Our education authority equips technical schools with teaching robots. We need a tracked chassis kit, delivered assembled, to which each school adds its own battery, controller and tools.

1. Volume is 300 a year, at no more than €190 each before tax.
2. The maker is a small sheet-metal and turning shop. It has no moulding machines, and the order can't carry the cost of dies.
3. It must fit a storage box 210 mm long, 245 mm wide and 100 mm high, and weigh no more than 1.4 kg as delivered.
4. It carries 2 kg centred on its top, with the load's centre of mass up to 30 mm above that surface. So loaded, it drives at 0.3 m/s or more on a level floor, turns on the spot and climbs a 30° rubber-faced ramp.
5. It clears a 12 mm high door strip.
6. The flat top measures at least 110 by 120 mm and takes M2.5 fixings. It also takes a standard servo (case 40 by 20 mm, 28 mm deep below its ears, holes 48 to 49.5 by 10 mm) and a micro servo (case 23 by 12.2 mm, holes 28 mm apart).
7. Sensors need a place at the front, at least 25 mm below the top, with a view past the tracks.
8. Supply is 12 V, at most 2 A a side when stalled. Each side reports travel and direction in steps of 0.5 mm or finer, on 5 V. Connection is by keyed six-way JST PH plugs: 1 and 6 motor, 2 ground, 4 supply, 3 and 5 signals. Schools add a switch and a charging socket, each in a 10 mm hole.
9. Pupils will stall it against walls. Five seconds at full voltage, either way, must bend nothing and throw no track.
10. Use is indoors, dry and dusty. Surfaces must never need repainting, and edges must be safe for bare hands.
11. Teachers service it with ordinary hand tools, and can take up 2% of track stretch.

## Design

Positions below are x forward from a datum across the chassis, and heights above the line of the road wheels' axles. The floor lies 22.2 mm below that line.

**What the ramp, the turn and the wall ask**

1. **Drive torque.** At the limits the robot weighs 1.4 + 2 = 3.4 kg. I allow a tenth of the load pressing on the ground for track drag. The ramp then asks 16.7 + 2.9 = 19.6 N, or 9.8 N a side. On a sprocket of 20.4 mm pitch radius that is 0.20 N m.
2. **Turning.** With a grip of 0.8, 129 mm of track on the floor and 180 mm between track centres, a turn on the spot takes 33.4 × 0.8 × 129 / 4 / 180 = 4.8 N a side. With drag that is 0.13 N m, so the ramp governs.
3. **Motor.** I choose a bought 12 V gearmotor of the 25GA-370 class, 1:47, rated 0.25 N m at 170 rpm and drawing 1.8 A at stall. One sprocket turn moves 14 × 9.1 = 127 mm of track, which gives 0.36 m/s. The speed target needs 141 rpm, so a much slower gearbox would miss it.
4. **Stall is the structural case.** 0.75 N m pulls the track with 37 N. In reverse, both runs round the front wheel are tight, so its axle takes 74 N.

**Keeping the motors off the door strip**

5. **Raised sprocket.** A sprocket at floor level would put the motor's axis about 23 mm above the floor. Its 28 mm tail band would then clear the floor by only 9 mm. I raise the axis 39.5 mm above the road wheels, and the track runs in a triangle. The lowest points between the tracks are now the axles' feet, 15 mm above the floor.
6. **Motors across the chassis, end to end.** Lengthwise motors would need bevel gears. Each motor with its encoder is 59.4 mm long, so the 131 mm between the side frames leaves 12 mm between the tails for the leads. Each 40 mm track starts 3 mm outside its frame, which makes 220 mm overall.

**A track nobody has to mould**

7. **Bought chain.** A toothed rubber belt comes in fixed lengths and can't be mended. Our own links would need a mould. Pinned nylon link chain for 1:16 model tanks is sold ready-made, and 45 links a side close the loop. This choice serves the price most.
8. **Wheels from pairs of discs.** Turning 35 mm wheels from solid makes mostly swarf. Two 2 mm laser-cut discs on three 15 mm standoffs leave a channel for the chain's guide horns, with 0.6 mm of play each side. The sprockets use the same standoffs, and their teeth fit the chain's two rows of windows.
9. **Take-up.** The front axle sits in a slot and moves 5 mm forward. Both runs lengthen, by about 9.6 mm in 409.5 mm, or 2.3%. It also moves 2 mm back to let the loop close.

**A frame that holds itself square**

10. **Tabbed and welded plates.** A bolted box needs brackets and many screws. Flat 1.5 mm plates with tabs and notches locate one another, and each tab is fused from outside.
11. **Stainless steel 304.** Aluminium would be lighter, and the mass limit would allow either. But stainless needs no coating, and its stiffness matters in the next decision.
12. **Separate wheel carriers, 4 mm thick.** Running the 1.5 mm side frames down to the axles would leave them too limp, since bending stiffness goes with thickness cubed: 4 mm is 19 times stiffer. I estimate that a stalled drive moves the front wheel 0.5 mm sideways, within the horns' 0.6 mm. Aluminium plates, at about a third of the stiffness, would exceed it. Windows in the carriers save mass. The margin isn't shown with the front axle fully forward, 71 mm ahead of the nearest screws instead of 66, so the carriers' thickness must be worked out for that place.
13. **Axle seat.** An M4 screw at 2.5 N m clamps with 2.5 / (0.2 × 0.004) = 3.1 kN. At a friction of 0.15 that holds 470 N against the 74 N pull, so the front axle stays put in its slot. With the track on, only a 12 mm spanner no thicker than 4 mm would reach the axle's foot to hold it. So a stop is welded to the carrier, 0.2 mm above the front foot's upper flat. The foot slides along it, but to turn past it a corner would have to rise 6.9 − 6 = 0.9 mm, and the gap and the screw's play allow only 0.3 mm. A hexagon key is then enough.

**Room for servos and sensors**

14. **Deck.** It is 127 by 134 mm without its lugs. The cross bar beneath would hit a standard servo, so its upper chord is open for 24 mm and its lower chord lies 30 mm below the deck's top face. The rear plate is open at the top for the micro servo.
15. **Shelf.** It lies 30 mm below the deck and ends 10 mm ahead of the track, even with the front axle fully forward.

**Drive line and wiring**

16. **Hub.** A brass hub is held on the D shaft by an M3 set screw. At 0.5 N m the screw presses with about 830 N. Across the half-width of its tip, about 1 mm, that resists 0.83 N m, against 0.75 at stall. Thread friction is a guess here, so a second set screw must be added unless a torque test shows reserve.
17. **Overhung shaft.** The track pulls 21 mm outside the point where the shaft's flat begins: 37 × 21 / 5.2 mm³ = 150 MPa. An outboard bearing would lower this, but would need a bracket outside the track. The overhang stays open: the motor's maker must state what side load shaft and bush bear there, and below 37 N the bracket is needed.
18. **Encoder.** Two Hall switches, not in the model yet, are to read a six-pole magnet on the motor's rear shaft: 3 × 4 × 47 = 564 steps a sprocket turn, or 0.23 mm.
19. **Leads.** A six-core lead from each motor passes between the tails and under the cross bar. The free plugs are tied to the bar for shipping.

**Making 300 a year**

- Frame plates, carriers, stops and discs: laser-cut and tumbled, so edges are safe and don't scrape the chain. All are flat, and one shape serves both sides.
- Carriers: also drilled and tapped, so no nut has to be held inside the frame.
- Wheel discs: bearing seats cut small, then drilled and reamed.
- Axles: turned from 12 mm hexagon bar in stainless 303, which leaves a spanner grip.
- Hubs, caps, sleeves and spacers: turned from bar, with the hubs also milled.
- Insulators: laser-cut acetal. Encoder boards: etched and reflowed.
- Bought: motors, chain, bearings, standoffs, magnets, connectors and screws.

**Assembly**

1. Close the side frames on the rear plate, shelf and cross bar. Lay the deck on, square the box and weld. Weld a stop to the outer face of each carrier, spaced by an axle and a 0.2 mm shim.
2. Fit insulator, board, magnet and lead to each motor, then screw the motors in.
3. Build the wheels and screw them to the loose carriers, where a straight driver reaches. Raise each carrier and screw it on from outside.
4. Fit the hubs and tighten their set screws, then add the sprockets and caps.
5. Tie up the plugs, wrap the tracks and press in their closing pins.

For service, three screws release a carrier with its wheels once the track is open.

**Check against the brief**

- 1, price: not costed; parts and labour must be summed against the €190 before release. The bought chain, laser-cut discs and shared shapes serve it.
- 2, tooling: met. No dies or moulds are needed.
- 3, size: met as drawn, 190 by 220 by 87 mm; the wider wheelbase and the buffers must share the 20 mm left in the box's length. Mass: estimated at 1.2 kg without them; to be weighed.
- 4, load: met. 20 N at mid-deck gives 20 × 131 / 4 = 655 N mm. On the 50 mm of width left beside the servo openings that is 35 MPa, and 304 yields at about 200. Speed: met by calculation, about 0.34 m/s even if 170 rpm is the unloaded speed. Turning: met on torque. Ramp: met on torque, 0.20 of 0.25 N m; the nylon links' grip is to be tested. Tipping on the ramp: met only at a steady climb. The load's centre, 117 mm above the floor, falls 117 × tan 30° = 68 mm behind the deck's centre, the rear wheel stands 70 mm behind it, and the robot's own mass lies lower. Nose down, the front wheel stands only 59 mm ahead, and jerky driving takes more. The end wheels must stand farther apart, by a distance to be worked out for the hardest start and stop, on carriers stiff enough to keep the front wheel within the horns' play; longer tracks turn harder.
- 5, door strip: clearance met, 15 mm; the tracks' climb over it is to be tested.
- 6, top: met, 127 by 134 mm, with 3 mm holes and slots for M2.5. Servos: met for either one alone, with 2 mm under the standard servo. Fitted together, their ears would overlap by about 2 mm, so one must stand on spacers.
- 7, sensors: met, 30 mm lower and ahead of the tracks.
- 8, electrical: current met, 1.8 A, with the plugs and 10 mm holes as asked. Steps: 0.23 mm by calculation, but 5 V Hall switches must first be added to the board.
- 9, stall: missed on impact, as hitting the wall at full speed can bend the frame. The shelf's front edge must get a rubber buffer, and the rear one that reaches behind the tracks, each sized for the tracks' push and, since lightly loaded motors reach 170 / (1 − 0.25 / 0.75) = 255 rpm or 0.54 m/s, for ½ × 3.4 × 0.54² = 0.50 J. The rest is to be tested. The horns' play and the set screw have little in reserve, and five seconds' heating of the motor is unproven.
- 10, surroundings: met on finish and edges, with no paint anywhere and tumbled plates. Dust is to be tested: the bearings have shields but no seals, so it will shorten their life.
- 11, service: take-up met, 2.3%. Hand tools: met. With the track on, the stop holds the front axle's foot, and a hexagon key alone frees and clamps it.

There are no springs. A crash at full speed or a drop with full payload can leave the frame bent. The authority must be asked what drop, if any, it has to survive.

**Next**

The model that follows doesn't have the wider wheelbase, the buffers or the Hall switches yet. All three steps hold up its release.

1. Settle the wheelbase within the box's length, buffers included.
2. Drive into a wall at full speed with 2 kg on top, both ways, with the buffers on.
3. Tension a track with a hexagon key alone.

design.py (build123d, millimetres) builds the pieces and their assembly, and ends with product, the parts list, where each made piece names the folder of its shop programs. Its other words: bodies: what moves as one, the first standing still; joins: how the copies of a body hold; joints: a tree, each at 0 in the pose drawn; flexible: thin and springy; couples: gears, screws, belts and cables; rolls: how it runs on the floor; cables: drawn only; order: each copy with the way it comes from, and how far; show: about six seconds of the product at work; along: threaded on before the wire is fixed; in_place: wound, tied or threaded where it sits; carries: the load of its use; yearly: how many are made in a year; spec: the ratings, loads, sizes and flows of such a product; drives: what moves each axis; tools: tool points with their payload; unit: two parts of one bought reducer or screw. Part 1 of 2:

FILE: design.py
"""Tracked robot chassis: a welded stainless frame on two link tracks, each driven by its own gearmotor.

+x is forward, +y the robot's left. Heights in the frame are measured from the line of the road wheels' axles.
"""
from math import asin, atan2, ceil, cos, degrees, dist, pi, radians, sin, tan

from build123d import *


RIGHT, LEFT = -1, 1
SIDES = (RIGHT, LEFT)
ON = (Align.CENTER, Align.CENTER, Align.MIN)
UNDER = (Align.CENTER, Align.CENTER, Align.MAX)
OVER = Rot(180, 0, 0)

# Stock and standard holes
SHEET = 1.5  # frame plates
PLATE = 2  # wheel and sprocket discs
CARRIER_T = 4  # stout, so that a stalled drive moves the overhung front wheel less than the horns' play
M3, M3_PITCH, M3_CLEAR = 3, 0.5, 3.4
M4, M4_PITCH, M4_CLEAR = 4, 0.7, 4.2
SMALL = 3  # holes and slots for the owner's fittings
TAP_DEPTH, TAP_DRILL, DRILL_DEPTH = 8, 2.5, 10  # blind M3 holes
LEAD_IN = 0.3  # chamfer
TAB_PLAY = 0.3  # a notch is this much longer than its tab
RELIEF_D = 1  # in the side frames' inside corners, so that the other plates seat

# Track: the pinned link chain that is sold for 1:16 model tanks. In a link x runs from its own pin to the next, y across, z outward
PITCH = 9
LINKS = 45
TRACK_W = 40
TRACK_Y = 90  # middle of each track
FACE = 2  # the running face lies this far inside the pins
BARREL_R = 1.8
WEB = 0.9
GROUSER_TOP = 2.7
GROUSER_FOOT = (-1.2, 2.9, 33.6)  # from, to, width
GROUSER_CROWN = (-0.7, 1.4, 30.6)
CHEVRONS = ((2.3, -28), (6.8, -28), (11.5, 28))  # place and slant of the notches in the crown
CHEVRON_W, CHEVRON_DEPTH = 0.6, 0.4
EYES_W = 37.4  # over the outer eyes
WING = (2.1, 7)  # from, to
RIBS, RIB, RIB_PITCH, RIB_TOP = 8, 0.8, 4.4, 0.2
KNUCKLE_R = 1.5
KNUCKLES = ((1.8, 7), (10.6, 15))  # lanes each side of the middle; the teeth run between them
HINGE_PLAY = 0.2
WINDOW_FROM = 2.2  # the running face reaches from behind the barrel to here, which leaves windows 5 long
EJECTOR_MARK = (1.2, 0.15)
HORN_Y, HORN_H = 6.1, 5
HORN_FOOT, HORN_TIP = (3.6, 1.6), (1.8, 1.1)
PIN_D, PIN_HOLE = 1.2, 1.4  # the pin is tight in its own link and has play in the knuckles of the one behind
TAUT_PITCH = PITCH + (PIN_HOLE - PIN_D) / 2  # with that play pulled out
KNURL_D, KNURL_L = 1.5, 2.8

# Running gear
WHEEL_D = 35
AXLE_Z = WHEEL_D / 2 + FACE + GROUSER_TOP
REAR_X, MIDDLE_X, FRONT_X = -43, 22, 86.2  # a new track is snug with the front axle here
WHEELS = {"rear": (REAR_X, 82), "middle": (MIDDLE_X, 10), "front": (FRONT_X, 22)}  # axle, and how the spokes stand
SPROCKET = (-7, 39.5)
SPROCKET_TURN = 10
TEETH = 14
PITCH_R = TAUT_PITCH / 2 / sin(pi / TEETH)
ROOT_R, TIP_R = 18, 21.3  # the links seat on the root, and the tips stand beyond the pins
TOOTH_ROOT, TOOTH_TIP = 3.8, 2.2
MARK_D, MARK_R = 1.8, 15  # the hole by which a pair of discs is lined up
SPOKES, SCREW_R, DISC_HOLE = 3, 9, 3.2
WHEEL_RIM_R, SPROCKET_RIM_R, DISC_HUB_R = 14.3, 13.4, 6.7
SPOKE_FLARE = 8
STANDOFF_L, STANDOFF_AF = 15, 5
INNER_DISC_Y = TRACK_Y - STANDOFF_L / 2 - PLATE
OUTER_DISC_Y = TRACK_Y + STANDOFF_L / 2
BOTTOM_PIN_X = -46.5  # the last pin of the run on the floor
SEATED_PINS = (2, 3, 4, 5)  # the tooth gaps that hold a pin
WRAPPED = (5, 6)  # links that lie on the rear and on the front wheel

# Flanged ball bearing MF95ZZ
BEARING_BORE, BEARING_D, BEARING_W = 5, 9, 3
FLANGE_D, FLANGE_W = 10.2, 0.6
INNER_RING_D, SHIELD_D = 6, 8.4
SHOULDER_D = 6.2  # what bears on an inner ring
SEAT_D, SEAT_LEAD_IN = BEARING_D + 0.03, 0.2  # room for retaining compound, which cures with the wheel clamped on its axle
FLANGE_GAP = 0.15  # short standoffs cannot preload the balls
INNER_BEARING_Y = INNER_DISC_Y + PLATE + FLANGE_GAP + FLANGE_W  # the flanges face each other between the discs
OUTER_BEARING_Y = OUTER_DISC_Y - FLANGE_GAP - FLANGE_W
SLEEVE_D, SLEEVE_BORE, SLEEVE_L = 7, 5.1, OUTER_BEARING_Y - INNER_BEARING_Y

# Hub cap
CAP_FOOT_D, CAP_LAND, CAP_TOP_D, CAP_H = 11, 0.6, 7.2, 3.6
CAP_BOSS_D, CAP_BOSS_H = SHOULDER_D, 0.4  # bears on the inner ring alone
CAP_BORE, CAP_FLOOR = 5.8, 1
WHEEL_CAP_Y = OUTER_BEARING_Y + BEARING_W + CAP_BOSS_H
SPROCKET_CAP_Y = OUTER_DISC_Y + PLATE

# Frame
HALF_W = 67
INSIDE = HALF_W - SHEET
DECK_TOP = 65
RAIL_TOP = DECK_TOP - SHEET
DECK_REAR, DECK_FRONT = -36.5, 90.5
DECK_TABS, DECK_TAB_L = (-7.5, 31, 69.5), 9.5
POST_TOP_X, POST_L, LEAN = -24, 34, 26  # the leaning rear edge
REAR_TAB = (6, 26)  # measured down that edge
SHELF_Z, SHELF_REAR, SHELF_FRONT = 33.5, 91, 124
SHELF_TAB = (93, 102)
BAR_X, BAR_Z, BAR_H = 12, 45, 7.5
TIE_BAR_Z, TIE_BAR_H = 30, 5  # the cross bar's lower chord, which passes under a servo
KNEE_W = 6  # the uprights between its two chords
SERVO_ROOM_W = 24  # the upper chord is open between the inner uprights, for a standard servo
KNEE_TAB = 6
CARRIER_BOLTS = ((-28, 28), (20, 27), (20, 36))
CARRIER_BOSS_R = 6
CARRIER_Y = INSIDE - CARRIER_T  # the carriers lie inside the side frames, out of the tracks' way
SLACKEN, TAKE_UP = 2, 5  # the front axle slides back to close the track, and forward by a whole link's wear
AXLE_Y = INSIDE

# Axle, from hexagon bar: its foot takes a spanner and stands wide on the carrier
FOOT_AF, FOOT_L, FOOT_FACE_D, FOOT_BEVEL = 12, 10, 11.4, 30
FOOT_TAP_DEPTH, FOOT_TAP_DRILL, FOOT_DRILL_DEPTH = 9.5, 3.3, 12
STOP_GAP, STOP_H, STOP_L = 0.2, 4, SLACKEN + TAKE_UP + 8  # the front axle's foot slides along its stop but cannot turn
COLLAR_D, COLLAR_L = 8, INNER_BEARING_Y - BEARING_W - AXLE_Y - 1
STEP_D, STEP_L = SHOULDER_D, COLLAR_L + 1
JOURNAL_D = BEARING_BORE - 0.02
AXLE_L = WHEEL_CAP_Y - CAP_BOSS_H - 0.3 - AXLE_Y  # ends short of the cap, so that the screw clamps the inner rings

# Gearmotor of the 25GA-370 class: 4 mm D shaft, two M3 holes 17 mm apart
GEARBOX_D, GEARBOX_L = 25, 19
CAN_D, CAN_L = 24.4, 30.8
MOTOR_L = GEARBOX_L + CAN_L
MOTOR_BOSS_D, MOTOR_BOSS_H = 7, 2.5
MOTOR_SCREW_R, MOTOR_THREAD = 8.5, 4.5
SHAFT_D, SHAFT_FLAT, SHAFT_L, SHAFT_FLAT_L = 4, 3.5, 11.5, 8
ROTOR_SHAFT_D, TAIL_BOSS_D, TAIL_BOSS_H = 2, 6.4, 1.5
TAG_R, TAG = 9, (1.6, 0.5, 5.5)
BAND_D, BAND_L = 28, 12.5
MAGNET_D, MAGNET_H, MAGNET_GAP = 13, 3, 2
MAGNET_BORE = ROTOR_SHAFT_D - 0.04  # pressed on until it is flush with the shaft's end
MOTOR_TURN = 195  # the socket points back and a little down
GEAR_RATIO, MOTOR_RPM, RATED_NM, STALL_NM = 47, 170, 0.25, 0.75
VOLTS, STALL_A = 12, 1.8

# Drive hub
HUB_Y = HALF_W + 2  # clear of the motor screws' heads
HUB_D, HUB_BODY = 11, INNER_DISC_Y - HUB_Y
HUB_L = SPROCKET_CAP_Y - CAP_BOSS_H - 0.4 - HUB_Y  # ends short of the cap, so that the screw clamps discs and spacer
SPIGOT_D, SPIGOT_FLAT = 8.9, 3.4  # the flat, from the axis
SPIGOT_PLAY = 0.2
SPACER_D, SPACER_BORE = HUB_D, SPIGOT_D + SPIGOT_PLAY
HUB_BORE, HUB_BORE_L, HUB_PILOT = SHAFT_D + 0.02, 9, 3.8
SET_SCREW_AT, SET_SCREW_L = 4.5, 4

# Encoder board and its JST PH connectors
BOARD_D, BOARD_T, BOARD_HOLE = 25, 1.6, 3
BOARD_TAB_X, BOARD_TAB_W = 15, 16
TAG_HOLE, LEG_HOLE = 2, 0.75
WAYS, WAY_PITCH, LEG_X = 6, 2, 8.7
LEG_L = 3.4  # the solder tails of an S6B-PH-K, uncut
INSULATOR_T, INSULATOR_BORE = 3, TAIL_BOSS_D + 0.3  # keeps those tails 1.2 off the motor's steel end
TAG_NOTCH, LEG_NOTCH = 3, (7, 13)  # width; from, width
SOCKET = (7.6, 13.9, 4.8)
SOCKET_X = LEG_X - 1.35
PLUG_NOSE, PLUG_GRIP = (4.8, 12.6, 3.4), (2.6, 13.8, 4.5)
PLUG_KEY = (6, 0.5)
PLUG_TIGHT = 0.06  # the friction lock
CORE_D, CORE_PITCH = 1.1, 1.2  # AWG 24
TIE_W, TIE_T, TIE_HEAD = 2.5, 1, (5, 4.7, 3.6)
TIE_Y = -42


def outline(corners):
    """A flat shape through corners (x, y), or (x, y, radius) where they are rounded."""
    with BuildSketch() as shape:
        Polygon(*[c[:2] for c in corners], align=None)
        for x, y, r in (c for c in corners if len(c) == 3):
            fillet(shape.vertices().sort_by_distance((x, y, 0))[0], r)
    return shape.sketch


def flipped(corners):
    """The same corners on the other side of the x axis, in the opposite order."""
    return [(c[0], -c[1], *c[2:]) for c in reversed(corners) if c[1]]


def window(x0, x1, y0, y1, clip):
    """A rectangle with clipped corners."""
    with BuildSketch() as shape:
        with Locations(((x0 + x1) / 2, (y0 + y1) / 2)):
            Rectangle(x1 - x0, y1 - y0)
        chamfer(shape.vertices(), clip)
        fillet(shape.vertices(), 1)
    return shape.sketch


def slot(a, b, width=SMALL):
    """A slot between the centres of its ends."""
    with BuildSketch() as shape:
        SlotCenterPoint(((a[0] + b[0]) / 2, (a[1] + b[1]) / 2), b, width)
    return shape.sketch


def drill_point(d):
    """Length of a 118 degree drill's point."""
    return d / 2 / tan(radians(59))


def blind_hole(d, depth, pilot, pilot_depth=DRILL_DEPTH):
    """A tapped or reamed hole down from z = 0, with its chamfer and the drilled end below it."""
    with BuildPart() as hole:
        with BuildSketch(Plane.XZ):
            add(outline([(0, 0), (0, -pilot_depth - drill_point(pilot)), (pilot / 2, -pilot_depth), (pilot / 2, -depth), (d / 2, -depth), (d / 2, -LEAD_IN), (d / 2 + LEAD_IN, 0)]))
        revolve(axis=Axis.Z)
    return hole.part


def down_post(run, inward=0):
    """A point on the side frame's leaning rear edge, or inside it."""
    lean = radians(LEAN)
    return POST_TOP_X - run * sin(lean) + inward * cos(lean), RAIL_TOP - run * cos(lean) - inward * sin(lean)


# ---------------------------------------------------------------- frame

DECK_EDGE = [(DECK_FRONT, 0), (DECK_FRONT, 25.3, 0.8), (95, 25.8, 2), (98, 28.7, 2), (98, 39, 2), (95, 42, 2), (DECK_FRONT, 42.4, 0.8), (DECK_FRONT, HALF_W, 0.8),
             (POST_TOP_X, HALF_W, 3), (-33.5, 61.5, 5), (DECK_REAR, 56, 5), (DECK_REAR, 6.5, 1), (-38.5, 4.5, 1), (-41, 4, 1), (-42.5, 2, 1)]
DECK_NOSE = (92.5, 5.5)  # centre and radius of the front lug
DECK_HOLE_PAIRS = {SMALL: ((-30, 55), (-15.3, 21), (-15.3, 55), (28, 55), (61, 55)), 5: ((82, 56.5),), 5.5: ((91, 34),), 7.5: ((77.5, 41.3),)}
DECK_HOLES = ((-38.3, 0), (93, 0), (28, 21))
DECK_SLOT_PAIRS = (((-30.3, 10), (-30.3, 47.5)), ((-5.5, 58.5), (18.5, 58.5)), ((38.5, 58.5), (52.5, 58.5)), ((45, 27.3), (61.5, 27.3)))
DECK_SLOTS = (((-16.2, 10.5), (-16.2, 13)), ((68.3, 10.5), (68.3, 13.5)), ((-16.2, -51), (-16.2, -54)), ((68.3, -51), (68.3, -54)))
DECK_WINDOWS = ((-12, 37.5, -45.8, -25.8, 5), (-13.5, 26.5, 28, 47.5, 4), (38, 62, 36, 49.5, 3), (45.5, 58, -50.7, -37.7, 3), (66, 85, -24.7, -13.3, 3.5))
# Servo seats: middle, opening, screws' span and rows, notch
SERVOS = ((28, 41, 21, 49.5, (-5, 5), M3_CLEAR),  # standard servo, 28.5 deep at most; the notches are lengthened to its holes, 48 to 49.5 by 10
          (-13.2, 23.5, 12.7, 28, (0,), 2.2))  # micro servo of the SG90 class


def make_deck():
    with BuildPart() as deck:
        with BuildSketch():
            add(outline(DECK_EDGE[1:] + flipped(DECK_EDGE)))
            with Locations((DECK_NOSE[0], 0)):
                Circle(DECK_NOSE[1])
            with Locations(*[(x, side * HALF_W) for x in DECK_TABS for side in SIDES]):
                Rectangle(DECK_TAB_L + TAB_PLAY, 2 * SHEET, mode=Mode.SUBTRACT)
            for d, places in DECK_HOLE_PAIRS.items():
                with Locations(*[(x, side * y) for x, y in places for side in SIDES]):
                    Circle(d / 2, mode=Mode.SUBTRACT)
            with Locations(*DECK_HOLES):
                Circle(SMALL / 2, mode=Mode.SUBTRACT)
            for ends in (*DECK_SLOT_PAIRS, *map(flipped, DECK_SLOT_PAIRS), *DECK_SLOTS):
                add(slot(*ends), mode=Mode.SUBTRACT)
            for sizes in DECK_WINDOWS:
                add(window(*sizes), mode=Mode.SUBTRACT)
            for x, length, width, span, rows, notch in SERVOS:
                with Locations((x, 0)):
                    RectangleRounded(length, width, 0.5, mode=Mode.SUBTRACT)
                    with Locations(*[(0, y) for y in rows]):
                        SlotCenterToCenter(span, notch, mode=Mode.SUBTRACT)
        extrude(amount=SHEET)
    return deck.part


SIDE_EDGE = [(*down_post(POST_L), 1), (-31.5, 23.5, 4), (-24, 23.5, 4), (-20, 25, 4), (13, 25, 3), (16, 22, 3), (25, 22, 4), (25, 34.5, 4), (69, 54.3, 4), (79, 54.3, 2), (82, 52, 2),
             (82.5, 46, 2), (90.5, SHELF_Z, 0.8), (104, SHELF_Z, 0.8), (104, 41), (102.7, 48), (102.7, 53.5, 2), (98, 58), (93, 60.3), (DECK_FRONT, RAIL_TOP), down_post(0)]
SIDE_LUGS, LUG_R = ((96.8, 58.5), (103.8, 43.5)), 4
SIDE_HOLE = (10, 58.7)
SIDE_WINDOWS = ([(BAR_X + SHEET, 42, 2), (23, 41.3, 5), (55.5, 56, 1), (16, 56, 2), (BAR_X + SHEET, 53.5)], [(86, 49.3, 0.8), (98.4, 43.6, 0.8), (98.4, 54.2, 0.8)])
SIDE_SLOTS = (((58, 58.7), (81, 58.7), SMALL), (down_post(9.5, 5.7), down_post(25, 5.7), SMALL), ((-15.5, 54.5), (1, 54.5), 4))


def make_side_frame():
    with BuildPart() as frame:
        with BuildSketch():
            add(outline(SIDE_EDGE))
            with Locations(*SIDE_LUGS):
                Circle(LUG_R)
            with Locations(*[(x, RAIL_TOP) for x in DECK_TABS]):
                Rectangle(DECK_TAB_L, 2 * SHEET)
            for corners in SIDE_WINDOWS:
                add(outline(corners), mode=Mode.SUBTRACT)
            for sizes in SIDE_SLOTS:
                add(slot(*sizes), mode=Mode.SUBTRACT)
            with Locations(*SIDE_LUGS, SIDE_HOLE):
                Circle(SMALL / 2, mode=Mode.SUBTRACT)
            # notches for the rear plate, the shelf and the cross bar
            with Locations(down_post(sum(REAR_TAB) / 2)):
                Rectangle(2 * SHEET, REAR_TAB[1] - REAR_TAB[0] + TAB_PLAY, rotation=-LEAN, mode=Mode.SUBTRACT)
            with Locations((sum(SHELF_TAB) / 2, SHELF_Z)):
                Rectangle(SHELF_TAB[1] - SHELF_TAB[0] + TAB_PLAY, 2 * SHEET, mode=Mode.SUBTRACT)
            with Locations((BAR_X + SHEET, BAR_Z + BAR_H / 2)):
                Rectangle(2 * SHEET, BAR_H + TAB_PLAY, mode=Mode.SUBTRACT)
            with Locations((BAR_X + SHEET / 2, TIE_BAR_Z + KNEE_TAB / 2)):
                Rectangle(SHEET + TAB_PLAY / 2, KNEE_TAB + TAB_PLAY, mode=Mode.SUBTRACT)
            with Locations(*[(x + end * (DECK_TAB_L + RELIEF_D) / 2, RAIL_TOP) for x in DECK_TABS for end in SIDES],
                           *[(x, SHELF_Z + SHEET) for x in SHELF_TAB]):
                Circle(RELIEF_D / 2, mode=Mode.SUBTRACT)
            # seat of the 25GA gearbox
            with Locations(Pos(SPROCKET) * Rot(0, 0, MOTOR_TURN)):
                Circle(MOTOR_BOSS_D / 2 + 0.1, mode=Mode.SUBTRACT)
                with GridLocations(0, 2 * MOTOR_SCREW_R, 1, 2):
                    Circle(M3_CLEAR / 2, mode=Mode.SUBTRACT)
            with Locations(*CARRIER_BOLTS):
                Circle(M3_CLEAR / 2, mode=Mode.SUBTRACT)
        extrude(amount=SHEET)
    return frame.part


# the rear plate's x runs down its slope
REAR_VEE = [(0, 6.8, 0.8), (6.5, 6.8, 1.5), (13.3, 0, 1.5)]  # its top is open for the micro servo's case
REAR_EDGE = [(36.6, 0, 3), (32.6, 33), (32.8, 46), (POST_L, INSIDE), (REAR_TAB[1], INSIDE), (REAR_TAB[1], HALF_W), (REAR_TAB[0], HALF_W), (REAR_TAB[0], INSIDE), (0, INSIDE), *REAR_VEE]
REAR_RING, REAR_RING_D, REAR_RING_HOLE = (28.2, 39.5), 15.4, 10
REAR_HOLES = ((17.5, 0), (17.5, 10.3), (32.5, 0), (28.6, 48))
REAR_WINDOWS = ([(8.8, 59.4, 2), (26.5, 59.4, 3), (26, 46), (23.2, 35.5), (17.4, 11.5, 0.9), (8.8, 50, 3)],
                [(19.9, 1.8, 3), (26.4, 32.5), (29.3, 32.5), (33, 4.8, 0.8), (26.5, 1.8, 3)],
                [(5, 12, 0.8), (14.7, 2.4, 1), (5, 48, 0.8)])


def make_rear_plate():
    with BuildPart() as plate:
        with BuildSketch():
            add(outline(REAR_EDGE + flipped(REAR_EDGE)))
            for corners in (*REAR_WINDOWS, *map(flipped, REAR_WINDOWS)):
                add(outline(corners), mode=Mode.SUBTRACT)
            with Locations(REAR_RING, *flipped([REAR_RING])):
                Circle(REAR_RING_D / 2)
                Circle(REAR_RING_HOLE / 2, mode=Mode.SUBTRACT)
            with Locations(*REAR_HOLES, *flipped(REAR_HOLES)):
                Circle(SMALL / 2, mode=Mode.SUBTRACT)
        extrude(amount=SHEET)
    return plate.part


SHELF_EDGE = [(SHELF_FRONT, 45, 8), (114.5, INSIDE, 1), (SHELF_TAB[1], INSIDE), (SHELF_TAB[1], HALF_W), (SHELF_TAB[0], HALF_W), (SHELF_TAB[0], INSIDE), (SHELF_REAR, INSIDE)]
SHELF_SLOTS_X, SHELF_SLOT_Y = (97.2, 102.7, 112.2, 117.7), 19
SHELF_SIDE_SLOT = (97.5, 117.5, 27)
SHELF_WINDOW = (96, 109.5, 47, 24, 3)  # from, to, middle, length, clip
SHELF_HOLE, SHELF_HOLE_D = (117.5, 41.7), 5.5


def make_shelf():
    with BuildPart() as shelf:
        with BuildSketch():
            add(outline(SHELF_EDGE + flipped(SHELF_EDGE)))
            for x in SHELF_SLOTS_X:
                add(slot((x, -SHELF_SLOT_Y), (x, SHELF_SLOT_Y)), mode=Mode.SUBTRACT)
            for side in SIDES:
                x0, x1, y = SHELF_SIDE_SLOT
                add(slot((x0, side * y), (x1, side * y)), mode=Mode.SUBTRACT)
                x0, x1, y, length, clip = SHELF_WINDOW
                add(window(x0, x1, side * y - length / 2, side * y + length / 2, clip), mode=Mode.SUBTRACT)
            with Locations(SHELF_HOLE, *flipped([SHELF_HOLE])):
                Circle(SHELF_HOLE_D / 2, mode=Mode.SUBTRACT)
        extrude(amount=SHEET)
    return shelf.part


# the cross bar's x runs across the robot, its y up
TIE_BAR_TOP = TIE_BAR_Z + TIE_BAR_H
BAR_EDGE = [(HALF_W, TIE_BAR_Z), (HALF_W, TIE_BAR_Z + KNEE_TAB), (INSIDE, TIE_BAR_Z + KNEE_TAB), (INSIDE, BAR_Z), (HALF_W, BAR_Z), (HALF_W, BAR_Z + BAR_H),
            (SERVO_ROOM_W / 2, BAR_Z + BAR_H, 1.5), (SERVO_ROOM_W / 2, TIE_BAR_TOP, 1.5)]
BAR_WINDOW = [(y, z, 3) for y, z in ((SERVO_ROOM_W / 2 + KNEE_W, TIE_BAR_TOP), (INSIDE - KNEE_W, TIE_BAR_TOP), (INSIDE - KNEE_W, BAR_Z), (SERVO_ROOM_W / 2 + KNEE_W, BAR_Z))]


def make_cross_bar():
    with BuildPart() as bar:
        with BuildSketch():
            add(outline([(0, TIE_BAR_Z), *BAR_EDGE, (0, TIE_BAR_TOP)]))
            add(outline(BAR_WINDOW), mode=Mode.SUBTRACT)
            mirror(about=Plane.YZ)
        extrude(amount=SHEET)
    return bar.part


SADDLE_X, SADDLE_Z = BAR_X + SHEET + 1.5, TIE_BAR_Z - 0.5  # the carrier passes under the cross bar and rises ahead of it
NOSE_X = FRONT_X + TAKE_UP
CARRIER_EDGE = [(REAR_X - CARRIER_BOSS_R, -CARRIER_BOSS_R, 5.5), (NOSE_X + CARRIER_BOSS_R, -CARRIER_BOSS_R, 5.5), (NOSE_X + CARRIER_BOSS_R, 12.5, 4.5), (78, 13.5, 20), (55, 19.6, 20), (27, 33.5, 4), (24, 41, 3),
                (SADDLE_X, 41, 3), (SADDLE_X, SADDLE_Z, 1.5), (2.5, SADDLE_Z, 3), (-3, 25, 4), (-11, 16, 4), (-17.5, 1, 1.5),
                (-31, 1, 1.5), (-31, 8, 3), (-20, 24, 4), (-23.5, 33.5, 4), (-34, 32.5, 4), (-32, 19, 4), (-34.5, 15, 3), (-43, 13.5, 3), (-43.6, 7, 2), (REAR_X - CARRIER_BOSS_R, 4, 3)]
CARRIER_WINDOWS = ([(-9, 1, 1.5), (14, 1, 2), (14, 25, 2), (3, 17, 4)],
                   [(31, 1, 2), (51, 1, 2), (51, 14.5, 2), (31, 23, 2)],
                   [(57.5, 1, 2), (74, 1, 1.5), (74, 5.8, 2), (61, 11, 3), (57.5, 7.5, 3)])
CARRIER_HOLE = (-38.7, 9.6)


def make_carrier():
    with BuildPart() as carrier:
        with BuildSketch():
            add(outline(CARRIER_EDGE))
            for corners in CARRIER_WINDOWS:
                add(outline(corners), mode=Mode.SUBTRACT)
            with Locations(CARRIER_HOLE):
                Circle(DISC_HOLE / 2, mode=Mode.SUBTRACT)
            with Locations((REAR_X, 0), (MIDDLE_X, 0)):
                Circle(M4_CLEAR / 2, mode=Mode.SUBTRACT)
            add(slot((FRONT_X - SLACKEN, 0), (NOSE_X, 0), M4_CLEAR), mode=Mode.SUBTRACT)
        extrude(amount=CARRIER_T)
        with Locations(*[(x, z, CARRIER_T) for x, z in CARRIER_BOLTS]):
            Hole(M3 / 2)  # tapped through, so that no nut has to be held inside the frame
    return carrier.part


def make_foot_stop():
    """Lies over the upper flat of the front axle's foot, so that a hexagon key alone turns the axle screw"""
    with BuildPart() as stop:
        with BuildSketch():
            with Locations(((FRONT_X - SLACKEN + NOSE_X) / 2, FOOT_AF / 2 + STOP_GAP)):
                Rectangle(STOP_L, STOP_H, align=(Align.CENTER, Align.MIN))
        extrude(amount=CARRIER_T)
    return stop.part


# ---------------------------------------------------------------- wheels and sprockets


def disc_window(rim_r, corner_r):
    """The opening between two spokes, about +x: inside the rim, outside a hub whose sides flare into the spokes."""
    reach = 2 * rim_r
    flank = DISC_HUB_R + reach * sin(radians(SPOKE_FLARE))
    with BuildSketch() as shape:
        Circle(rim_r)
        add(outline([(DISC_HUB_R - 0.2, 0, 8), (flank, -reach), (reach, 0), (flank, reach)]), mode=Mode.INTERSECT)
        fillet([v for v in shape.vertices() if abs(v.Y) > rim_r / 2], corner_r)
    return shape.sketch


def make_wheel_disc():
    with BuildPart() as disc:
        with BuildSketch():
            Circle(WHEEL_D / 2)
            with PolarLocations(0, SPOKES, 180 / SPOKES):
                add(disc_window(WHEEL_RIM_R, 1.3), mode=Mode.SUBTRACT)
            with PolarLocations(SCREW_R, SPOKES):
                Circle(DISC_HOLE / 2, mode=Mode.SUBTRACT)
        extrude(amount=PLATE)
        with Locations((0, 0, PLATE)):
            CounterSinkHole(SEAT_D / 2, SEAT_D / 2 + SEAT_LEAD_IN, counter_sink_angle=90)  # seat of an MF95ZZ bearing
    return disc.part


def make_sprocket_disc():
    with BuildPart() as disc:
        with BuildSketch():
            Circle(ROOT_R)
            with PolarLocations(0, TEETH):
                tooth = [(TIP_R, TOOTH_TIP / 2, 0.5), (ROOT_R - 0.3, TOOTH_ROOT / 2)]
                add(outline(tooth + flipped(tooth)))
            with PolarLocations(0, SPOKES, 180 / SPOKES):
                add(disc_window(SPROCKET_RIM_R, 1), mode=Mode.SUBTRACT)
            with PolarLocations(SCREW_R, SPOKES):
                Circle(DISC_HOLE / 2, mode=Mode.SUBTRACT)
            with Locations((MARK_R, 0)):
                Circle(MARK_D / 2, mode=Mode.SUBTRACT)
        extrude(amount=PLATE)
        with BuildSketch():  # the hub's flat drives both discs and keeps their teeth in line
            Circle((SPIGOT_D + SPIGOT_PLAY) / 2)
            with Locations((SPIGOT_FLAT + SPIGOT_PLAY / 2, 0)):
                Rectangle(SPIGOT_D, SPIGOT_D, align=(Align.MIN, Align.CENTER), mode=Mode.SUBTRACT)
        extrude(amount=PLATE, mode=Mode.SUBTRACT)
    return disc.part


def make_axle():
    with BuildPart() as axle:
        with BuildSketch():
            RegularPolygon(FOOT_AF / 2, 6, major_radius=False)
        extrude(amount=FOOT_L)
        with BuildSketch(Plane.XZ):  # bevels on the foot's corners
            face_r, rise = FOOT_FACE_D / 2, FOOT_L / 2
            add(outline([(0, 0), (face_r, 0), (face_r + rise / tan(radians(FOOT_BEVEL)), rise), (face_r, FOOT_L), (0, FOOT_L)]))
        revolve(axis=Axis.Z, mode=Mode.INTERSECT)
        Cylinder(COLLAR_D / 2, COLLAR_L, align=ON)
        Cylinder(STEP_D / 2, STEP_L, align=ON)
        Cylinder(JOURNAL_D / 2, AXLE_L, align=ON)
        chamfer(axle.edges().group_by(Axis.Z)[-1], LEAD_IN)
        with Locations((0, 0, AXLE_L)):
            add(blind_hole(M3, TAP_DEPTH, TAP_DRILL), mode=Mode.SUBTRACT)
        with Locations(OVER):
            add(blind_hole(M4, FOOT_TAP_DEPTH, FOOT_TAP_DRILL, FOOT_DRILL_DEPTH), mode=Mode.SUBTRACT)
    return axle.part


def make_bearing_sleeve():
    with BuildPart() as sleeve:
        Cylinder(SLEEVE_D / 2, SLEEVE_L, align=ON)
        chamfer(sleeve.edges().filter_by(GeomType.CIRCLE), (SLEEVE_D - SHOULDER_D) / 2)  # clears the bearings' shields
        Cylinder(SLEEVE_BORE / 2, SLEEVE_L, align=ON, mode=Mode.SUBTRACT)
    return sleeve.part


def make_sprocket_spacer():
    """Carries the cap screw's clamping force from one disc to the other"""
    with BuildPart() as spacer:
        Cylinder(SPACER_D / 2, STANDOFF_L, align=ON)
        Cylinder(SPACER_BORE / 2, STANDOFF_L, align=ON, mode=Mode.SUBTRACT)
        chamfer(spacer.edges().filter_by(GeomType.CIRCLE).filter_by(lambda edge: edge.radius < SPACER_D / 2 - 0.1), SEAT_LEAD_IN)
    return spacer.part


def make_hub_cap():
    with BuildPart() as cap:
        with BuildSketch(Plane.XZ):
            add(outline([(DISC_HOLE / 2, -CAP_BOSS_H), (CAP_BOSS_D / 2, -CAP_BOSS_H), (CAP_BOSS_D / 2, 0), (CAP_FOOT_D / 2, 0), (CAP_FOOT_D / 2, CAP_LAND),
                         (CAP_TOP_D / 2, CAP_H), (CAP_BORE / 2, CAP_H), (CAP_BORE / 2, CAP_FLOOR), (DISC_HOLE / 2, CAP_FLOOR)]))
        revolve(axis=Axis.Z)
    return cap.part


def make_drive_hub():
    with BuildPart() as hub:
        Cylinder(HUB_D / 2, HUB_BODY, align=ON)
        Cylinder(SPIGOT_D / 2, HUB_L, align=ON)
        ends = hub.edges().filter_by(GeomType.CIRCLE).group_by(Axis.Z)
        chamfer(ends[0] + ends[-1], LEAD_IN)
        with Locations(OVER):
            add(blind_hole(HUB_BORE, HUB_BORE_L, HUB_PILOT), mode=Mode.SUBTRACT)  # for the 4 mm D shaft
        with Locations((0, 0, HUB_L)):
            add(blind_hole(M3, TAP_DEPTH, TAP_DRILL), mode=Mode.SUBTRACT)
        with Locations((SPIGOT_FLAT, 0, HUB_BODY)):
            Box(HUB_D, HUB_D, HUB_L, align=(Align.MIN, Align.CENTER, Align.MIN), mode=Mode.SUBTRACT)
        with Locations(Pos(0, 0, SET_SCREW_AT) * Rot(0, 90, 0)):
            Cylinder(M3 / 2, HUB_D, align=ON, mode=Mode.SUBTRACT)
    return hub.part


# ---------------------------------------------------------------- track

FLOOR = WEB - FACE  # of the pockets between the ribs
LANES = [(side * (a + b) / 2, b - a) for a, b in KNUCKLES for side in SIDES]  # middle and width of each knuckle


def knuckle_room():
    """The four hollows under the grouser in which the knuckles of the link behind turn; they open inward and to the rear."""
    r, far = KNUCKLE_R + HINGE_PLAY, FACE + 1
    with BuildPart() as room:
        for y, width in LANES:
            with BuildSketch(Plane.XZ.offset(-y)):
                add(outline([(-far, -far), (r, -far), (r, r, r), (-far, r)]))
            extrude(amount=width / 2 + HINGE_PLAY, both=True)
    return room.part


def track_link():
    last_rib = (RIBS - 1) / 2 * RIB_PITCH
    with BuildPart() as link:
        with BuildSketch(Plane.XY.offset(-FACE)):  # web and wings
            Rectangle(WING[1], EYES_W, align=(Align.MIN, Align.CENTER))
            with Locations((WING[0], 0)):
                Rectangle(WING[1] - WING[0], TRACK_W, align=(Align.MIN, Align.CENTER))
        extrude(amount=WEB)
        Cylinder(BARREL_R, EYES_W, rotation=(90, 0, 0))
        for z, (x0, x1, width) in ((FLOOR, GROUSER_FOOT), (GROUSER_TOP, GROUSER_CROWN)):
            with BuildSketch(Plane.XY.offset(z)):
                with Locations(((x0 + x1) / 2, 0)):
                    Rectangle(x1 - x0, width)
        loft(ruled=True)
        for k in range(RIBS):  # they sweep up to the grouser
            with BuildSketch(Plane.XZ.offset(k * RIB_PITCH - last_rib)):
                add(outline([(1, FLOOR), (WING[1], FLOOR), (WING[1], RIB_TOP), (3.6, RIB_TOP, 3), (1, GROUSER_TOP - 0.5)]))
            extrude(amount=RIB / 2, both=True)
        with BuildSketch(Plane.XY.offset(FLOOR)):  # rims of the wings
            with Locations(*[(x, side * (TRACK_W / 2 + last_rib) / 2) for x in (WING[0] + RIB / 2, WING[1] - RIB / 2) for side in SIDES]):
                Rectangle(RIB, TRACK_W / 2 - last_rib)
        extrude(amount=RIB_TOP - FLOOR)
        for y, width in LANES:
            with BuildSketch(Plane.XZ.offset(-y)):
                add(outline([(WING[1] - RIB, -FACE), (PITCH - KNUCKLE_R, -FACE), (PITCH, -KNUCKLE_R), (PITCH, RIB_TOP), (WING[1] - RIB, RIB_TOP)]))
                with Locations((PITCH, 0)):
                    Circle(KNUCKLE_R)
            extrude(amount=width / 2, both=True)
        for side in SIDES:  # guide horns, which run between the discs
            for z, size in ((-FACE, HORN_FOOT), (-FACE - HORN_H, HORN_TIP)):
                with BuildSketch(Plane.XY.offset(z)):
                    with Locations((PITCH / 2, side * HORN_Y)):
                        Rectangle(*size)
            loft(ruled=True)
        add(knuckle_room(), mode=Mode.SUBTRACT)
        inner, outer = KNUCKLES[0][1], KNUCKLES[1][0]
        with Locations(*[(WINDOW_FROM, side * (inner + outer) / 2, 0) for side in SIDES]):  # windows for the teeth
            Box(PITCH, outer - inner, 2 * GROUSER_TOP, align=(Align.MIN, Align.CENTER, Align.CENTER), mode=Mode.SUBTRACT)
        with Locations(*[(0, side * (inner + outer) / 2, 0) for side in SIDES]):  # the running face goes on under the barrel, and carries the wheels between two windows
            Box(BARREL_R, outer - inner - 2 * HINGE_PLAY, FACE, align=(Align.MAX, Align.CENTER, Align.MAX))
        with Locations((PITCH, 0, 0)):
            Cylinder(PIN_HOLE / 2, TRACK_W, rotation=(90, 0, 0), mode=Mode.SUBTRACT)
        crown = Pos(sum(GROUSER_CROWN[:2]) / 2, 0, GROUSER_TOP)
        with Locations(*[crown * Pos(0, side * y, 0) * Rot(0, 0, side * slant) for y, slant in CHEVRONS for side in SIDES]):
            Box(4, CHEVRON_W, 2 * CHEVRON_DEPTH, mode=Mode.SUBTRACT)
        with Locations(crown):
            Cylinder(EJECTOR_MARK[0] / 2, EJECTOR_MARK[1], align=UNDER, mode=Mode.SUBTRACT)
        Cylinder(PIN_D / 2, EYES_W + 0.6, rotation=(90, 0, 0))  # its steel pin, whose knurled end bites into one eye
        with Locations((0, (KNURL_L - EYES_W) / 2 - 0.3, 0)):
            Cylinder(KNURL_D / 2, KNURL_L, rotation=(90, 0, 0))
    return link.part


def wrap(pin, wheel_x, way, count):
    """Pins that follow one on the floor up round a road wheel: each link lies tangent to the rim."""
    pins = []
    for _ in range(count):
        heading = atan2(-pin[1], wheel_x - pin[0]) - way * asin((WHEEL_D / 2 + FACE) / dist(pin, (wheel_x, 0)))
        pin = (pin[0] + TAUT_PITCH * cos(heading), pin[1] + TAUT_PITCH * sin(heading))
        pins.append(pin)
    return pins


def free_run(a, b):
    """Pins between a and b, on the arc in which a whole number of links hangs."""
    count, low, high = ceil(dist(a, b) / TAUT_PITCH), 0, 0.2
    for _ in range(40):
        bend = (low + high) / 2
        low, high = (bend, high) if TAUT_PITCH * sin(count * bend / 2) / sin(bend / 2) > dist(a, b) else (low, bend)
    heading, pins = atan2(b[1] - a[1], b[0] - a[0]) - (count - 1) * bend / 2, []
    for k in range(count - 1):
        a = (a[0] + TAUT_PITCH * cos(heading + k * bend), a[1] + TAUT_PITCH * sin(heading + k * bend))
        pins.append(a)
    return pins


def track_pins():
    """All pins of one track as (x, height), from the sprocket forward, back along the floor and up again."""
    gaps = [radians(SPROCKET_TURN + (k + 0.5) * 360 / TEETH) for k in reversed(SEATED_PINS)]
    seated = [(SPROCKET[0] + PITCH_R * cos(a), SPROCKET[1] + PITCH_R * sin(a)) for a in gaps]
    floor = [(BOTTOM_PIN_X + k * TAUT_PITCH, GROUSER_TOP - AXLE_Z) for k in range(ceil((FRONT_X - BOTTOM_PIN_X) / TAUT_PITCH) + 1)]
    rear, front = wrap(floor[0], REAR_X, -1, WRAPPED[0]), wrap(floor[-1], FRONT_X, 1, WRAPPED[1])
    return seated + free_run(seated[-1], front[-1]) + front[::-1] + floor[::-1] + rear + free_run(rear[-1], seated[0])


def make_track():
    """The closed loop as it lies on the wheels, pulled snug, about its middle plane and the line of the axles."""
    pins, link = track_pins(), track_link()  # each link is one solid with its pin
    return Compound([Pos(a[0], 0, a[1]) * Rot(0, -degrees(atan2(b[1] - a[1], b[0] - a[0])), 0) * link for a, b in zip(pins, pins[1:] + pins[:1])])


# ---------------------------------------------------------------- encoder board


def way_places():
    return [(k - (WAYS - 1) / 2) * WAY_PITCH for k in range(WAYS)]


def make_encoder_board():
    with BuildPart() as board:
        with BuildSketch():
            Circle(BOARD_D / 2)
            add(outline([(0, -BOARD_TAB_W / 2), (BOARD_TAB_X, -BOARD_TAB_W / 2, 1), (BOARD_TAB_X, BOARD_TAB_W / 2, 1), (0, BOARD_TAB_W / 2)]))
            Circle(BOARD_HOLE / 2, mode=Mode.SUBTRACT)
            with GridLocations(0, 2 * TAG_R, 1, 2):
                Circle(TAG_HOLE / 2, mode=Mode.SUBTRACT)
            with Locations(*[(LEG_X, y) for y in way_places()]):
                Circle(LEG_HOLE / 2, mode=Mode.SUBTRACT)
        extrude(amount=BOARD_T)
    return board.part


def make_insulator():
    """Seats the board square on the motor's tail, with notches for the tags and for the socket's soldered tails"""
    with BuildPart() as insulator:
        with BuildSketch():
            Circle(CAN_D / 2)
            Circle(INSULATOR_BORE / 2, mode=Mode.SUBTRACT)
            for side in SIDES:
                add(slot((0, side * TAG_R), (0, side * CAN_D), TAG_NOTCH), mode=Mode.SUBTRACT)
            with Locations((LEG_NOTCH[0], 0)):
                RectangleRounded(CAN_D, LEG_NOTCH[1], 1, align=(Align.MIN, Align.CENTER), mode=Mode.SUBTRACT)
        extrude(amount=INSULATOR_T)
    return insulator.part


# ---------------------------------------------------------------- bought parts

LAY_SHAFTS = ((-6.5, (-8.5, -14.5)), (6.5, (-11.5,)))  # where each stands, and its cluster gears
ARMATURE_D, ARMATURE_L, ARMATURE_AT = 15.6, 17, -GEARBOX_L - 5


def make_gear_motor():
    with BuildPart() as motor:
        Cylinder(GEARBOX_D / 2, GEARBOX_L, align=UNDER)
        Cylinder(CAN_D / 2, MOTOR_L, align=UNDER)
        Cylinder(TAIL_BOSS_D / 2, MOTOR_L + TAIL_BOSS_H, align=UNDER)
        Cylinder(MOTOR_BOSS_D / 2, MOTOR_BOSS_H, align=ON)  # holds the sintered output bush
        with Locations((0, 0, -MOTOR_THREAD - 0.5)):  # gear room
            Cylinder(GEARBOX_D / 2 - 0.6, GEARBOX_L - MOTOR_THREAD - 2, align=UNDER, mode=Mode.SUBTRACT)
        for x, gears in LAY_SHAFTS:
            with Locations((x, 0, 0)):
                Cylinder(1, GEARBOX_L, align=UNDER)
            with Locations(*[(x, 0, z) for z in gears]):
                Cylinder(4, 1.6, align=UNDER)
        with Locations((0, 0, -GEARBOX_L - 1)):  # the can, lined with two ferrite magnets
            Cylinder(CAN_D / 2 - 0.9, CAN_L - 3, align=UNDER, mode=Mode.SUBTRACT)
        with BuildSketch(Plane.XY.offset(ARMATURE_AT)):
            Circle(CAN_D / 2 - 0.5)
            Circle(ARMATURE_D / 2 + 0.4, mode=Mode.SUBTRACT)
            Rectangle(CAN_D, 6, mode=Mode.SUBTRACT)
        extrude(amount=-ARMATURE_L)
        with Locations((0, 0, -MOTOR_L)):
            with GridLocations(0, 2 * TAG_R, 1, 2):
                Box(*TAG, align=UNDER)
        with GridLocations(0, 2 * MOTOR_SCREW_R, 1, 2):
            Cylinder(M3 / 2, MOTOR_THREAD, align=UNDER, mode=Mode.SUBTRACT)
        Cylinder(SHAFT_D / 2 + 0.03, 2 * MOTOR_THREAD + 2, mode=Mode.SUBTRACT)
        Cylinder(ROTOR_SHAFT_D / 2 + 0.03, MOTOR_L + TAIL_BOSS_H, align=UNDER, mode=Mode.SUBTRACT)
    return motor.part


def make_motor_shaft():
    with BuildPart() as shaft:
        with Locations((0, 0, SHAFT_L)):
            Cylinder(SHAFT_D / 2, SHAFT_L + 13, align=UNDER)
        chamfer(shaft.edges().group_by(Axis.Z)[-1], 0.3)
        with Locations((0, 0, -MOTOR_THREAD - 0.6)):
            Cylinder(5.3, 3, align=UNDER)  # last gear
        with Locations((SHAFT_FLAT - SHAFT_D / 2, 0, SHAFT_L)):
            Box(SHAFT_D, SHAFT_D, SHAFT_FLAT_L, align=(Align.MIN, Align.CENTER, Align.MAX), mode=Mode.SUBTRACT)
    return shaft.part


MAGNET_AT = -MOTOR_L - INSULATOR_T - BOARD_T - MAGNET_GAP


def make_motor_rotor():
    with BuildPart() as rotor:
        with Locations((0, 0, -13.3)):
            Cylinder(ROTOR_SHAFT_D / 2, MAGNET_H - MAGNET_AT - 13.3, align=UNDER)
            Cylinder(2.3, 3.4, align=UNDER)  # pinion
        chamfer(rotor.edges().group_by(Axis.Z)[0], 0.2)
        with BuildSketch(Plane.XY.offset(ARMATURE_AT)):  # three wound poles
            Circle(ARMATURE_D / 2)
            with PolarLocations(ARMATURE_D / 2, 3):
                Rectangle(8, 1.6, mode=Mode.SUBTRACT)
        extrude(amount=-ARMATURE_L)
        with Locations((0, 0, ARMATURE_AT - ARMATURE_L)):
            Cylinder(2.5, 6.7, align=UNDER)  # commutator
    return rotor.part


def make_motor_band():
    with BuildPart() as band:
        Cylinder(BAND_D / 2, BAND_L, align=ON)
        chamfer(band.edges().filter_by(GeomType.CIRCLE), 0.5)
        Cylinder(CAN_D / 2, BAND_L, align=ON, mode=Mode.SUBTRACT)
    return band.part


def make_encoder_magnet():
    with BuildPart() as magnet:
        Cylinder(MAGNET_D / 2, MAGNET_H, align=UNDER)
        CounterSinkHole(MAGNET_BORE / 2, MAGNET_BORE / 2 + LEAD_IN, counter_sink_angle=90)
    return magnet.part


def make_plug():
    """Its nose points to -x; the cores leave the grip toward +x."""
    with BuildPart() as plug:
        Box(PLUG_NOSE[0], PLUG_NOSE[1] + PLUG_TIGHT, PLUG_NOSE[2], align=(Align.MAX, Align.CENTER, Align.CENTER))
        Box(*PLUG_GRIP, align=(Align.MIN, Align.CENTER, Align.CENTER))
        with Locations((0, 0, PLUG_NOSE[2] / 2)):
            Box(PLUG_NOSE[0], PLUG_KEY[0], PLUG_KEY[1], align=(Align.MAX, Align.CENTER, Align.MIN))
        with Locations(*[(-PLUG_NOSE[0], y, 0) for y in way_places()]):
            Box(3.4, 0.5, 0.5, align=(Align.MIN, Align.CENTER, Align.CENTER), mode=Mode.SUBTRACT)
    return plug.part


def make_socket():
    with BuildPart() as socket:
        with Locations((SOCKET_X, 0, 0)):
            Box(*SOCKET, align=(Align.MIN, Align.CENTER, Align.MIN))
        with Locations((SOCKET_X + SOCKET[0], 0, SOCKET[2] / 2)):
            Box(*PLUG_NOSE, align=(Align.MAX, Align.CENTER, Align.CENTER), mode=Mode.SUBTRACT)
            Box(PLUG_NOSE[0], PLUG_KEY[0] + 0.2, SOCKET[2], align=(Align.MAX, Align.CENTER, Align.MIN), mode=Mode.SUBTRACT)
        with Locations(*[(LEG_X, y, 0) for y in way_places()]):
            Box(0.5, 0.5, LEG_L, align=UNDER)
            with Locations((0, 0, SOCKET[2] / 2)):
                Box(4.6, 0.5, 0.5, align=(Align.MIN, Align.CENTER, Align.CENTER))
    return socket.part


def make_cable_tie():
    """Drawn shut round the cross bar and the plug on each face of it."""
    width, height = SHEET + 2 * PLUG_GRIP[2], PLUG_GRIP[1]
    with BuildPart() as tie:
        with BuildSketch():
            RectangleRounded(width + 2 * TIE_T, height + 2 * TIE_T, TIE_T)
            Rectangle(width, height, mode=Mode.SUBTRACT)
        extrude(amount=TIE_W / 2, both=True)
        with Locations((width / 2, 0, 0)):
            Box(TIE_HEAD[2], TIE_HEAD[0], TIE_HEAD[1], align=(Align.MIN, Align.CENTER, Align.CENTER))
    return tie.part


def make_bearing_inner():
    with BuildPart() as ring:
        Cylinder(INNER_RING_D / 2, BEARING_W, align=ON)
        Cylinder(BEARING_BORE / 2, BEARING_W, align=ON, mode=Mode.SUBTRACT)
    return ring.part


def make_bearing_outer():
    with BuildPart() as ring:
        Cylinder(BEARING_D / 2, BEARING_W, align=ON)
        chamfer(ring.edges().group_by(Axis.Z)[-1], 0.15)
        Cylinder(FLANGE_D / 2, FLANGE_W, align=ON)
        Cylinder(INNER_RING_D / 2 + 0.03, BEARING_W, align=ON, mode=Mode.SUBTRACT)
        with Locations((0, 0, 0), (0, 0, BEARING_W)):
            Cylinder(SHIELD_D / 2, 0.6, mode=Mode.SUBTRACT)  # the shields lie below the rings' faces
    return ring.part


def make_standoff():
    with BuildPart() as standoff:
        with BuildSketch():
            RegularPolygon(STANDOFF_AF / 2, 6, major_radius=False, rotation=30)
            Circle(M3 / 2, mode=Mode.SUBTRACT)
        extrude(amount=STANDOFF_L)
    return standoff.part


CAP_HEADS = {M3: (5.5, 2.5), M4: (7, 3)}  # head and key


def make_cap_screw(d, length):
    """ISO 4762."""
    head_d, key = CAP_HEADS[d]
    with BuildPart() as screw:
        Cylinder(head_d / 2, d, align=ON)
        Cylinder(d / 2, length, align=UNDER)
        ends = screw.edges().filter_by(GeomType.CIRCLE).group_by(Axis.Z)
        chamfer(ends[0] + ends[-1], d / 10)
        with BuildSketch(Plane.XY.offset(d)):
            RegularPolygon(key / 2, 6, major_radius=False)
        extrude(amount=-0.55 * d, mode=Mode.SUBTRACT)
    return screw.part


def make_button_screw(length):
    """ISO 7380, M3."""
    with BuildPart() as screw:
        with BuildSketch(Plane.XZ):
            with BuildLine():
                Polyline((1.15, 1.65), (0, 1.65), (0, -length), (1.2, -length), (M3 / 2, 0.3 - length), (M3 / 2, 0), (2.85, 0), (2.85, 0.25))
                RadiusArc((2.85, 0.25), (1.15, 1.65), -3.2)
            make_face()
        revolve(axis=Axis.Z)
        with BuildSketch(Plane.XY.offset(1.65)):
            RegularPolygon(1, 6, major_radius=False)
        extrude(amount=-1, mode=Mode.SUBTRACT)
    return screw.part


def make_set_screw():
    """ISO 4026, M3."""
    with BuildPart() as screw:
        Cylinder(M3 / 2, SET_SCREW_L, align=UNDER)
        chamfer(screw.edges().group_by(Axis.Z)[0], 0.35)
        with BuildSketch():
            RegularPolygon(0.75, 6, major_radius=False)
        extrude(amount=-1.5, mode=Mode.SUBTRACT)
    return screw.part


WASHER_T = 0.8


def make_washer():
    """ISO 7089, M4: it bridges the front axle's slot"""
    with BuildPart() as washer:
        Cylinder(4.5, WASHER_T, align=ON)
        Cylinder(2.15, WASHER_T, align=ON, mode=Mode.SUBTRACT)
    return washer.part


# ---------------------------------------------------------------- places


def across(side, x, height, y, turn=0):
    """On an axis across the robot, y from its middle, with z pointing outward and x turned up from forward."""
    return Pos(x, side * y, AXLE_Z + height) * Rot(-90 * side, 0, 0) * Rot(0, 0, -side * turn)


def upright(side, y, thickness):
    """A plate that stands along the robot with its inner face y from the middle."""
    return Pos(0, side * y + (thickness if side == LEFT else 0), AXLE_Z) * Rot(90, 0, 0)


def motor_place(side):
    return across(side, *SPROCKET, INSIDE, MOTOR_TURN)


def board_place(side):
    return motor_place(side) * Pos(0, 0, -MOTOR_L - INSULATOR_T) * OVER


def motor_plug_place(side):
    return board_place(side) * Pos(SOCKET_X + SOCKET[0], 0, BOARD_T + SOCKET[2] / 2)


TIE_PLACE = Pos(BAR_X + SHEET / 2, TIE_Y, AXLE_Z + BAR_Z + BAR_H / 2)


def lead_plug_place(side):
    return TIE_PLACE * Pos(side * (SHEET + PLUG_GRIP[2]) / 2, PLUG_GRIP[0] / 2, 0) * Plane((0, 0, 0), (0, -1, 0), (-side, 0, 0)).location

ROAD_WHEELS = [(side, x, turn) for side in SIDES for x, turn in WHEELS.values()]
SPROCKETS = [(side, *SPROCKET, SPROCKET_TURN) for side in SIDES]
ROTATING = [(side, x, 0, turn) for side, x, turn in ROAD_WHEELS] + SPROCKETS
SPOKE_PLACES = [Rot(0, 0, k * 360 / SPOKES) * Pos(SCREW_R, 0, 0) for k in range(SPOKES)]

if __name__ == "__main__":
    side_frame, carrier, wheel_disc, sprocket_disc = make_side_frame(), make_carrier(), make_wheel_disc(), make_sprocket_disc()
    axle, sleeve, spacer, cap, hub, track = make_axle(), make_bearing_sleeve(), make_sprocket_spacer(), make_hub_cap(), make_drive_hub(), make_track()
    motor, shaft, rotor, band, magnet = make_gear_motor(), make_motor_shaft(), make_motor_rotor(), make_motor_band(), make_encoder_magnet()
    board, socket, plug, inner_ring, outer_ring = make_encoder_board(), make_socket(), make_plug(), make_bearing_inner(), make_bearing_outer()
    standoff, screw, axle_screw, bolt, button = make_standoff(), make_cap_screw(M3, 8), make_cap_screw(M4, 12), make_button_screw(6), make_button_screw(5)
    set_screw, washer, insulator, foot_stop = make_set_screw(), make_washer(), make_insulator(), make_foot_stop()
    bearing_places = [place for side, x, _ in ROAD_WHEELS for place in (across(side, x, 0, INNER_BEARING_Y) * OVER, across(side, x, 0, OUTER_BEARING_Y))]
    rear_x, rear_z = down_post(0)
    assembly = Compound(children=[
        Pos(0, 0, AXLE_Z + RAIL_TOP) * make_deck(),  # Deck-1
        *[upright(side, INSIDE, SHEET) * side_frame for side in SIDES],  # Side frame
        Pos(rear_x, 0, AXLE_Z + rear_z) * Rot(0, 90 + LEAN, 0) * make_rear_plate(),  # Rear plate-1
        Pos(0, 0, AXLE_Z + SHELF_Z) * make_shelf(),  # Shelf-1
        Pos(BAR_X, 0, AXLE_Z) * Plane.YZ.location * make_cross_bar(),  # Cross bar-1
        *[upright(side, CARRIER_Y, CARRIER_T) * carrier for side in SIDES],  # Carrier
        *[upright(side, INSIDE, CARRIER_T) * foot_stop for side in SIDES],  # Foot stop
        *[across(side, x, z, HALF_W) * bolt for side in SIDES for x, z in CARRIER_BOLTS],  # Carrier screw
        *[motor_place(side) * motor for side in SIDES],  # Gear motor
        *[across(side, *SPROCKET, INSIDE, SPROCKET_TURN) * shaft for side in SIDES],  # Motor shaft
        *[motor_place(side) * rotor for side in SIDES],  # Motor rotor
        *[motor_place(side) * Pos(0, 0, -MOTOR_L) * band for side in SIDES],  # Motor band
        *[motor_place(side) * Pos(0, 0, MAGNET_AT) * magnet for side in SIDES],  # Encoder magnet
        *[board_place(side) * Pos(0, 0, -INSULATOR_T) * insulator for side in SIDES],  # Insulator
        *[board_place(side) * board for side in SIDES],  # Encoder board
        *[board_place(side) * Pos(0, 0, BOARD_T) * socket for side in SIDES],  # Encoder socket
        *[motor_plug_place(side) * plug for side in SIDES],  # Lead plug
        *[lead_plug_place(side) * plug for side in SIDES],  # Lead plug
        TIE_PLACE * Rot(90, 0, 0) * make_cable_tie(),  # Cable tie-1
        *[motor_place(side) * Pos(0, y, SHEET) * button for side in SIDES for y in (-MOTOR_SCREW_R, MOTOR_SCREW_R)],  # Motor screw
        *[across(side, x, z, HUB_Y, turn) * hub for side, x, z, turn in SPROCKETS],  # Drive hub
        *[across(side, x, z, HUB_Y + SET_SCREW_AT, turn) * Pos(SHAFT_FLAT - SHAFT_D / 2 + SET_SCREW_L, 0, 0) * Rot(0, 90, 0) * set_screw for side, x, z, turn in SPROCKETS],  # Set screw
        *[across(side, x, z, y, turn) * sprocket_disc for side, x, z, turn in SPROCKETS for y in (INNER_DISC_Y, OUTER_DISC_Y)],  # Sprocket disc
        *[across(side, x, z, INNER_DISC_Y + PLATE) * spacer for side, x, z, _ in SPROCKETS],  # Sprocket spacer
        *[across(side, x, 0, y, turn) * way * wheel_disc for side, x, turn in ROAD_WHEELS for y, way in ((INNER_DISC_Y, Pos()), (OUTER_DISC_Y + PLATE, OVER))],  # Wheel disc
        *[across(side, x, z, INNER_DISC_Y + PLATE, turn) * spoke * standoff for side, x, z, turn in ROTATING for spoke in SPOKE_PLACES],  # Standoff
        *[across(side, x, z, y, turn) * spoke * way * screw for side, x, z, turn in ROTATING for y, way in ((INNER_DISC_Y, OVER), (OUTER_DISC_Y + PLATE, Pos())) for spoke in SPOKE_PLACES],  # Disc screw
        *[place * inner_ring for place in bearing_places],  # Bearing inner ring
        *[place * outer_ring for place in bearing_places],  # Bearing outer ring
        *[across(side, x, 0, INNER_BEARING_Y) * sleeve for side, x, _ in ROAD_WHEELS],  # Bearing sleeve
        *[across(side, x, 0, AXLE_Y) * axle for side, x, _ in ROAD_WHEELS],  # Axle
        *[across(side, x, 0, CARRIER_Y - (WASHER_T if x == FRONT_X else 0)) * OVER * axle_screw for side, x, _ in ROAD_WHEELS],  # Axle screw
        *[across(side, FRONT_X, 0, CARRIER_Y) * OVER * washer for side in SIDES],  # Washer
        *[across(side, x, z, SPROCKET_CAP_Y if z else WHEEL_CAP_Y) * cap for side, x, z, _ in ROTATING],  # Hub cap
        *[across(side, x, z, (SPROCKET_CAP_Y if z else WHEEL_CAP_Y) + CAP_FLOOR) * screw for side, x, z, _ in ROTATING],  # Cap screw
        *[Pos(0, side * TRACK_Y, AXLE_Z) * track for side in SIDES],  # Track
    ])

# ---------------------------------------------------------------- product

HAND = {RIGHT: "right", LEFT: "left"}
STEEL, ACETAL = "stainless steel 304", "acetal (POM)"
MOTOR = f"25GA-370 spur gearbox 1:{GEAR_RATIO} with brushed motor, {VOLTS} V, {MOTOR_RPM} rpm, {RATED_NM} N m, with {ROTOR_SHAFT_D} mm rear shaft"
BEARING = "flanged ball bearing MF95ZZ 5 x 9 x 3"


def copies(piece, first, count=1):
    return [f"{piece}-{k}" for k in range(first, first + count)]


def tapped(start, end):
    return {"male": False, "d": M3, "pitch": M3_PITCH, "from": start, "to": end}


def spoked(n):
    """Standoffs and screws of the n-th wheel or sprocket."""
    return copies("Standoff", 3 * n + 1, 3) + copies("Disc screw", 6 * n + 1, 6)


def point(place):
    return [round(v, 2) for v in place.position]
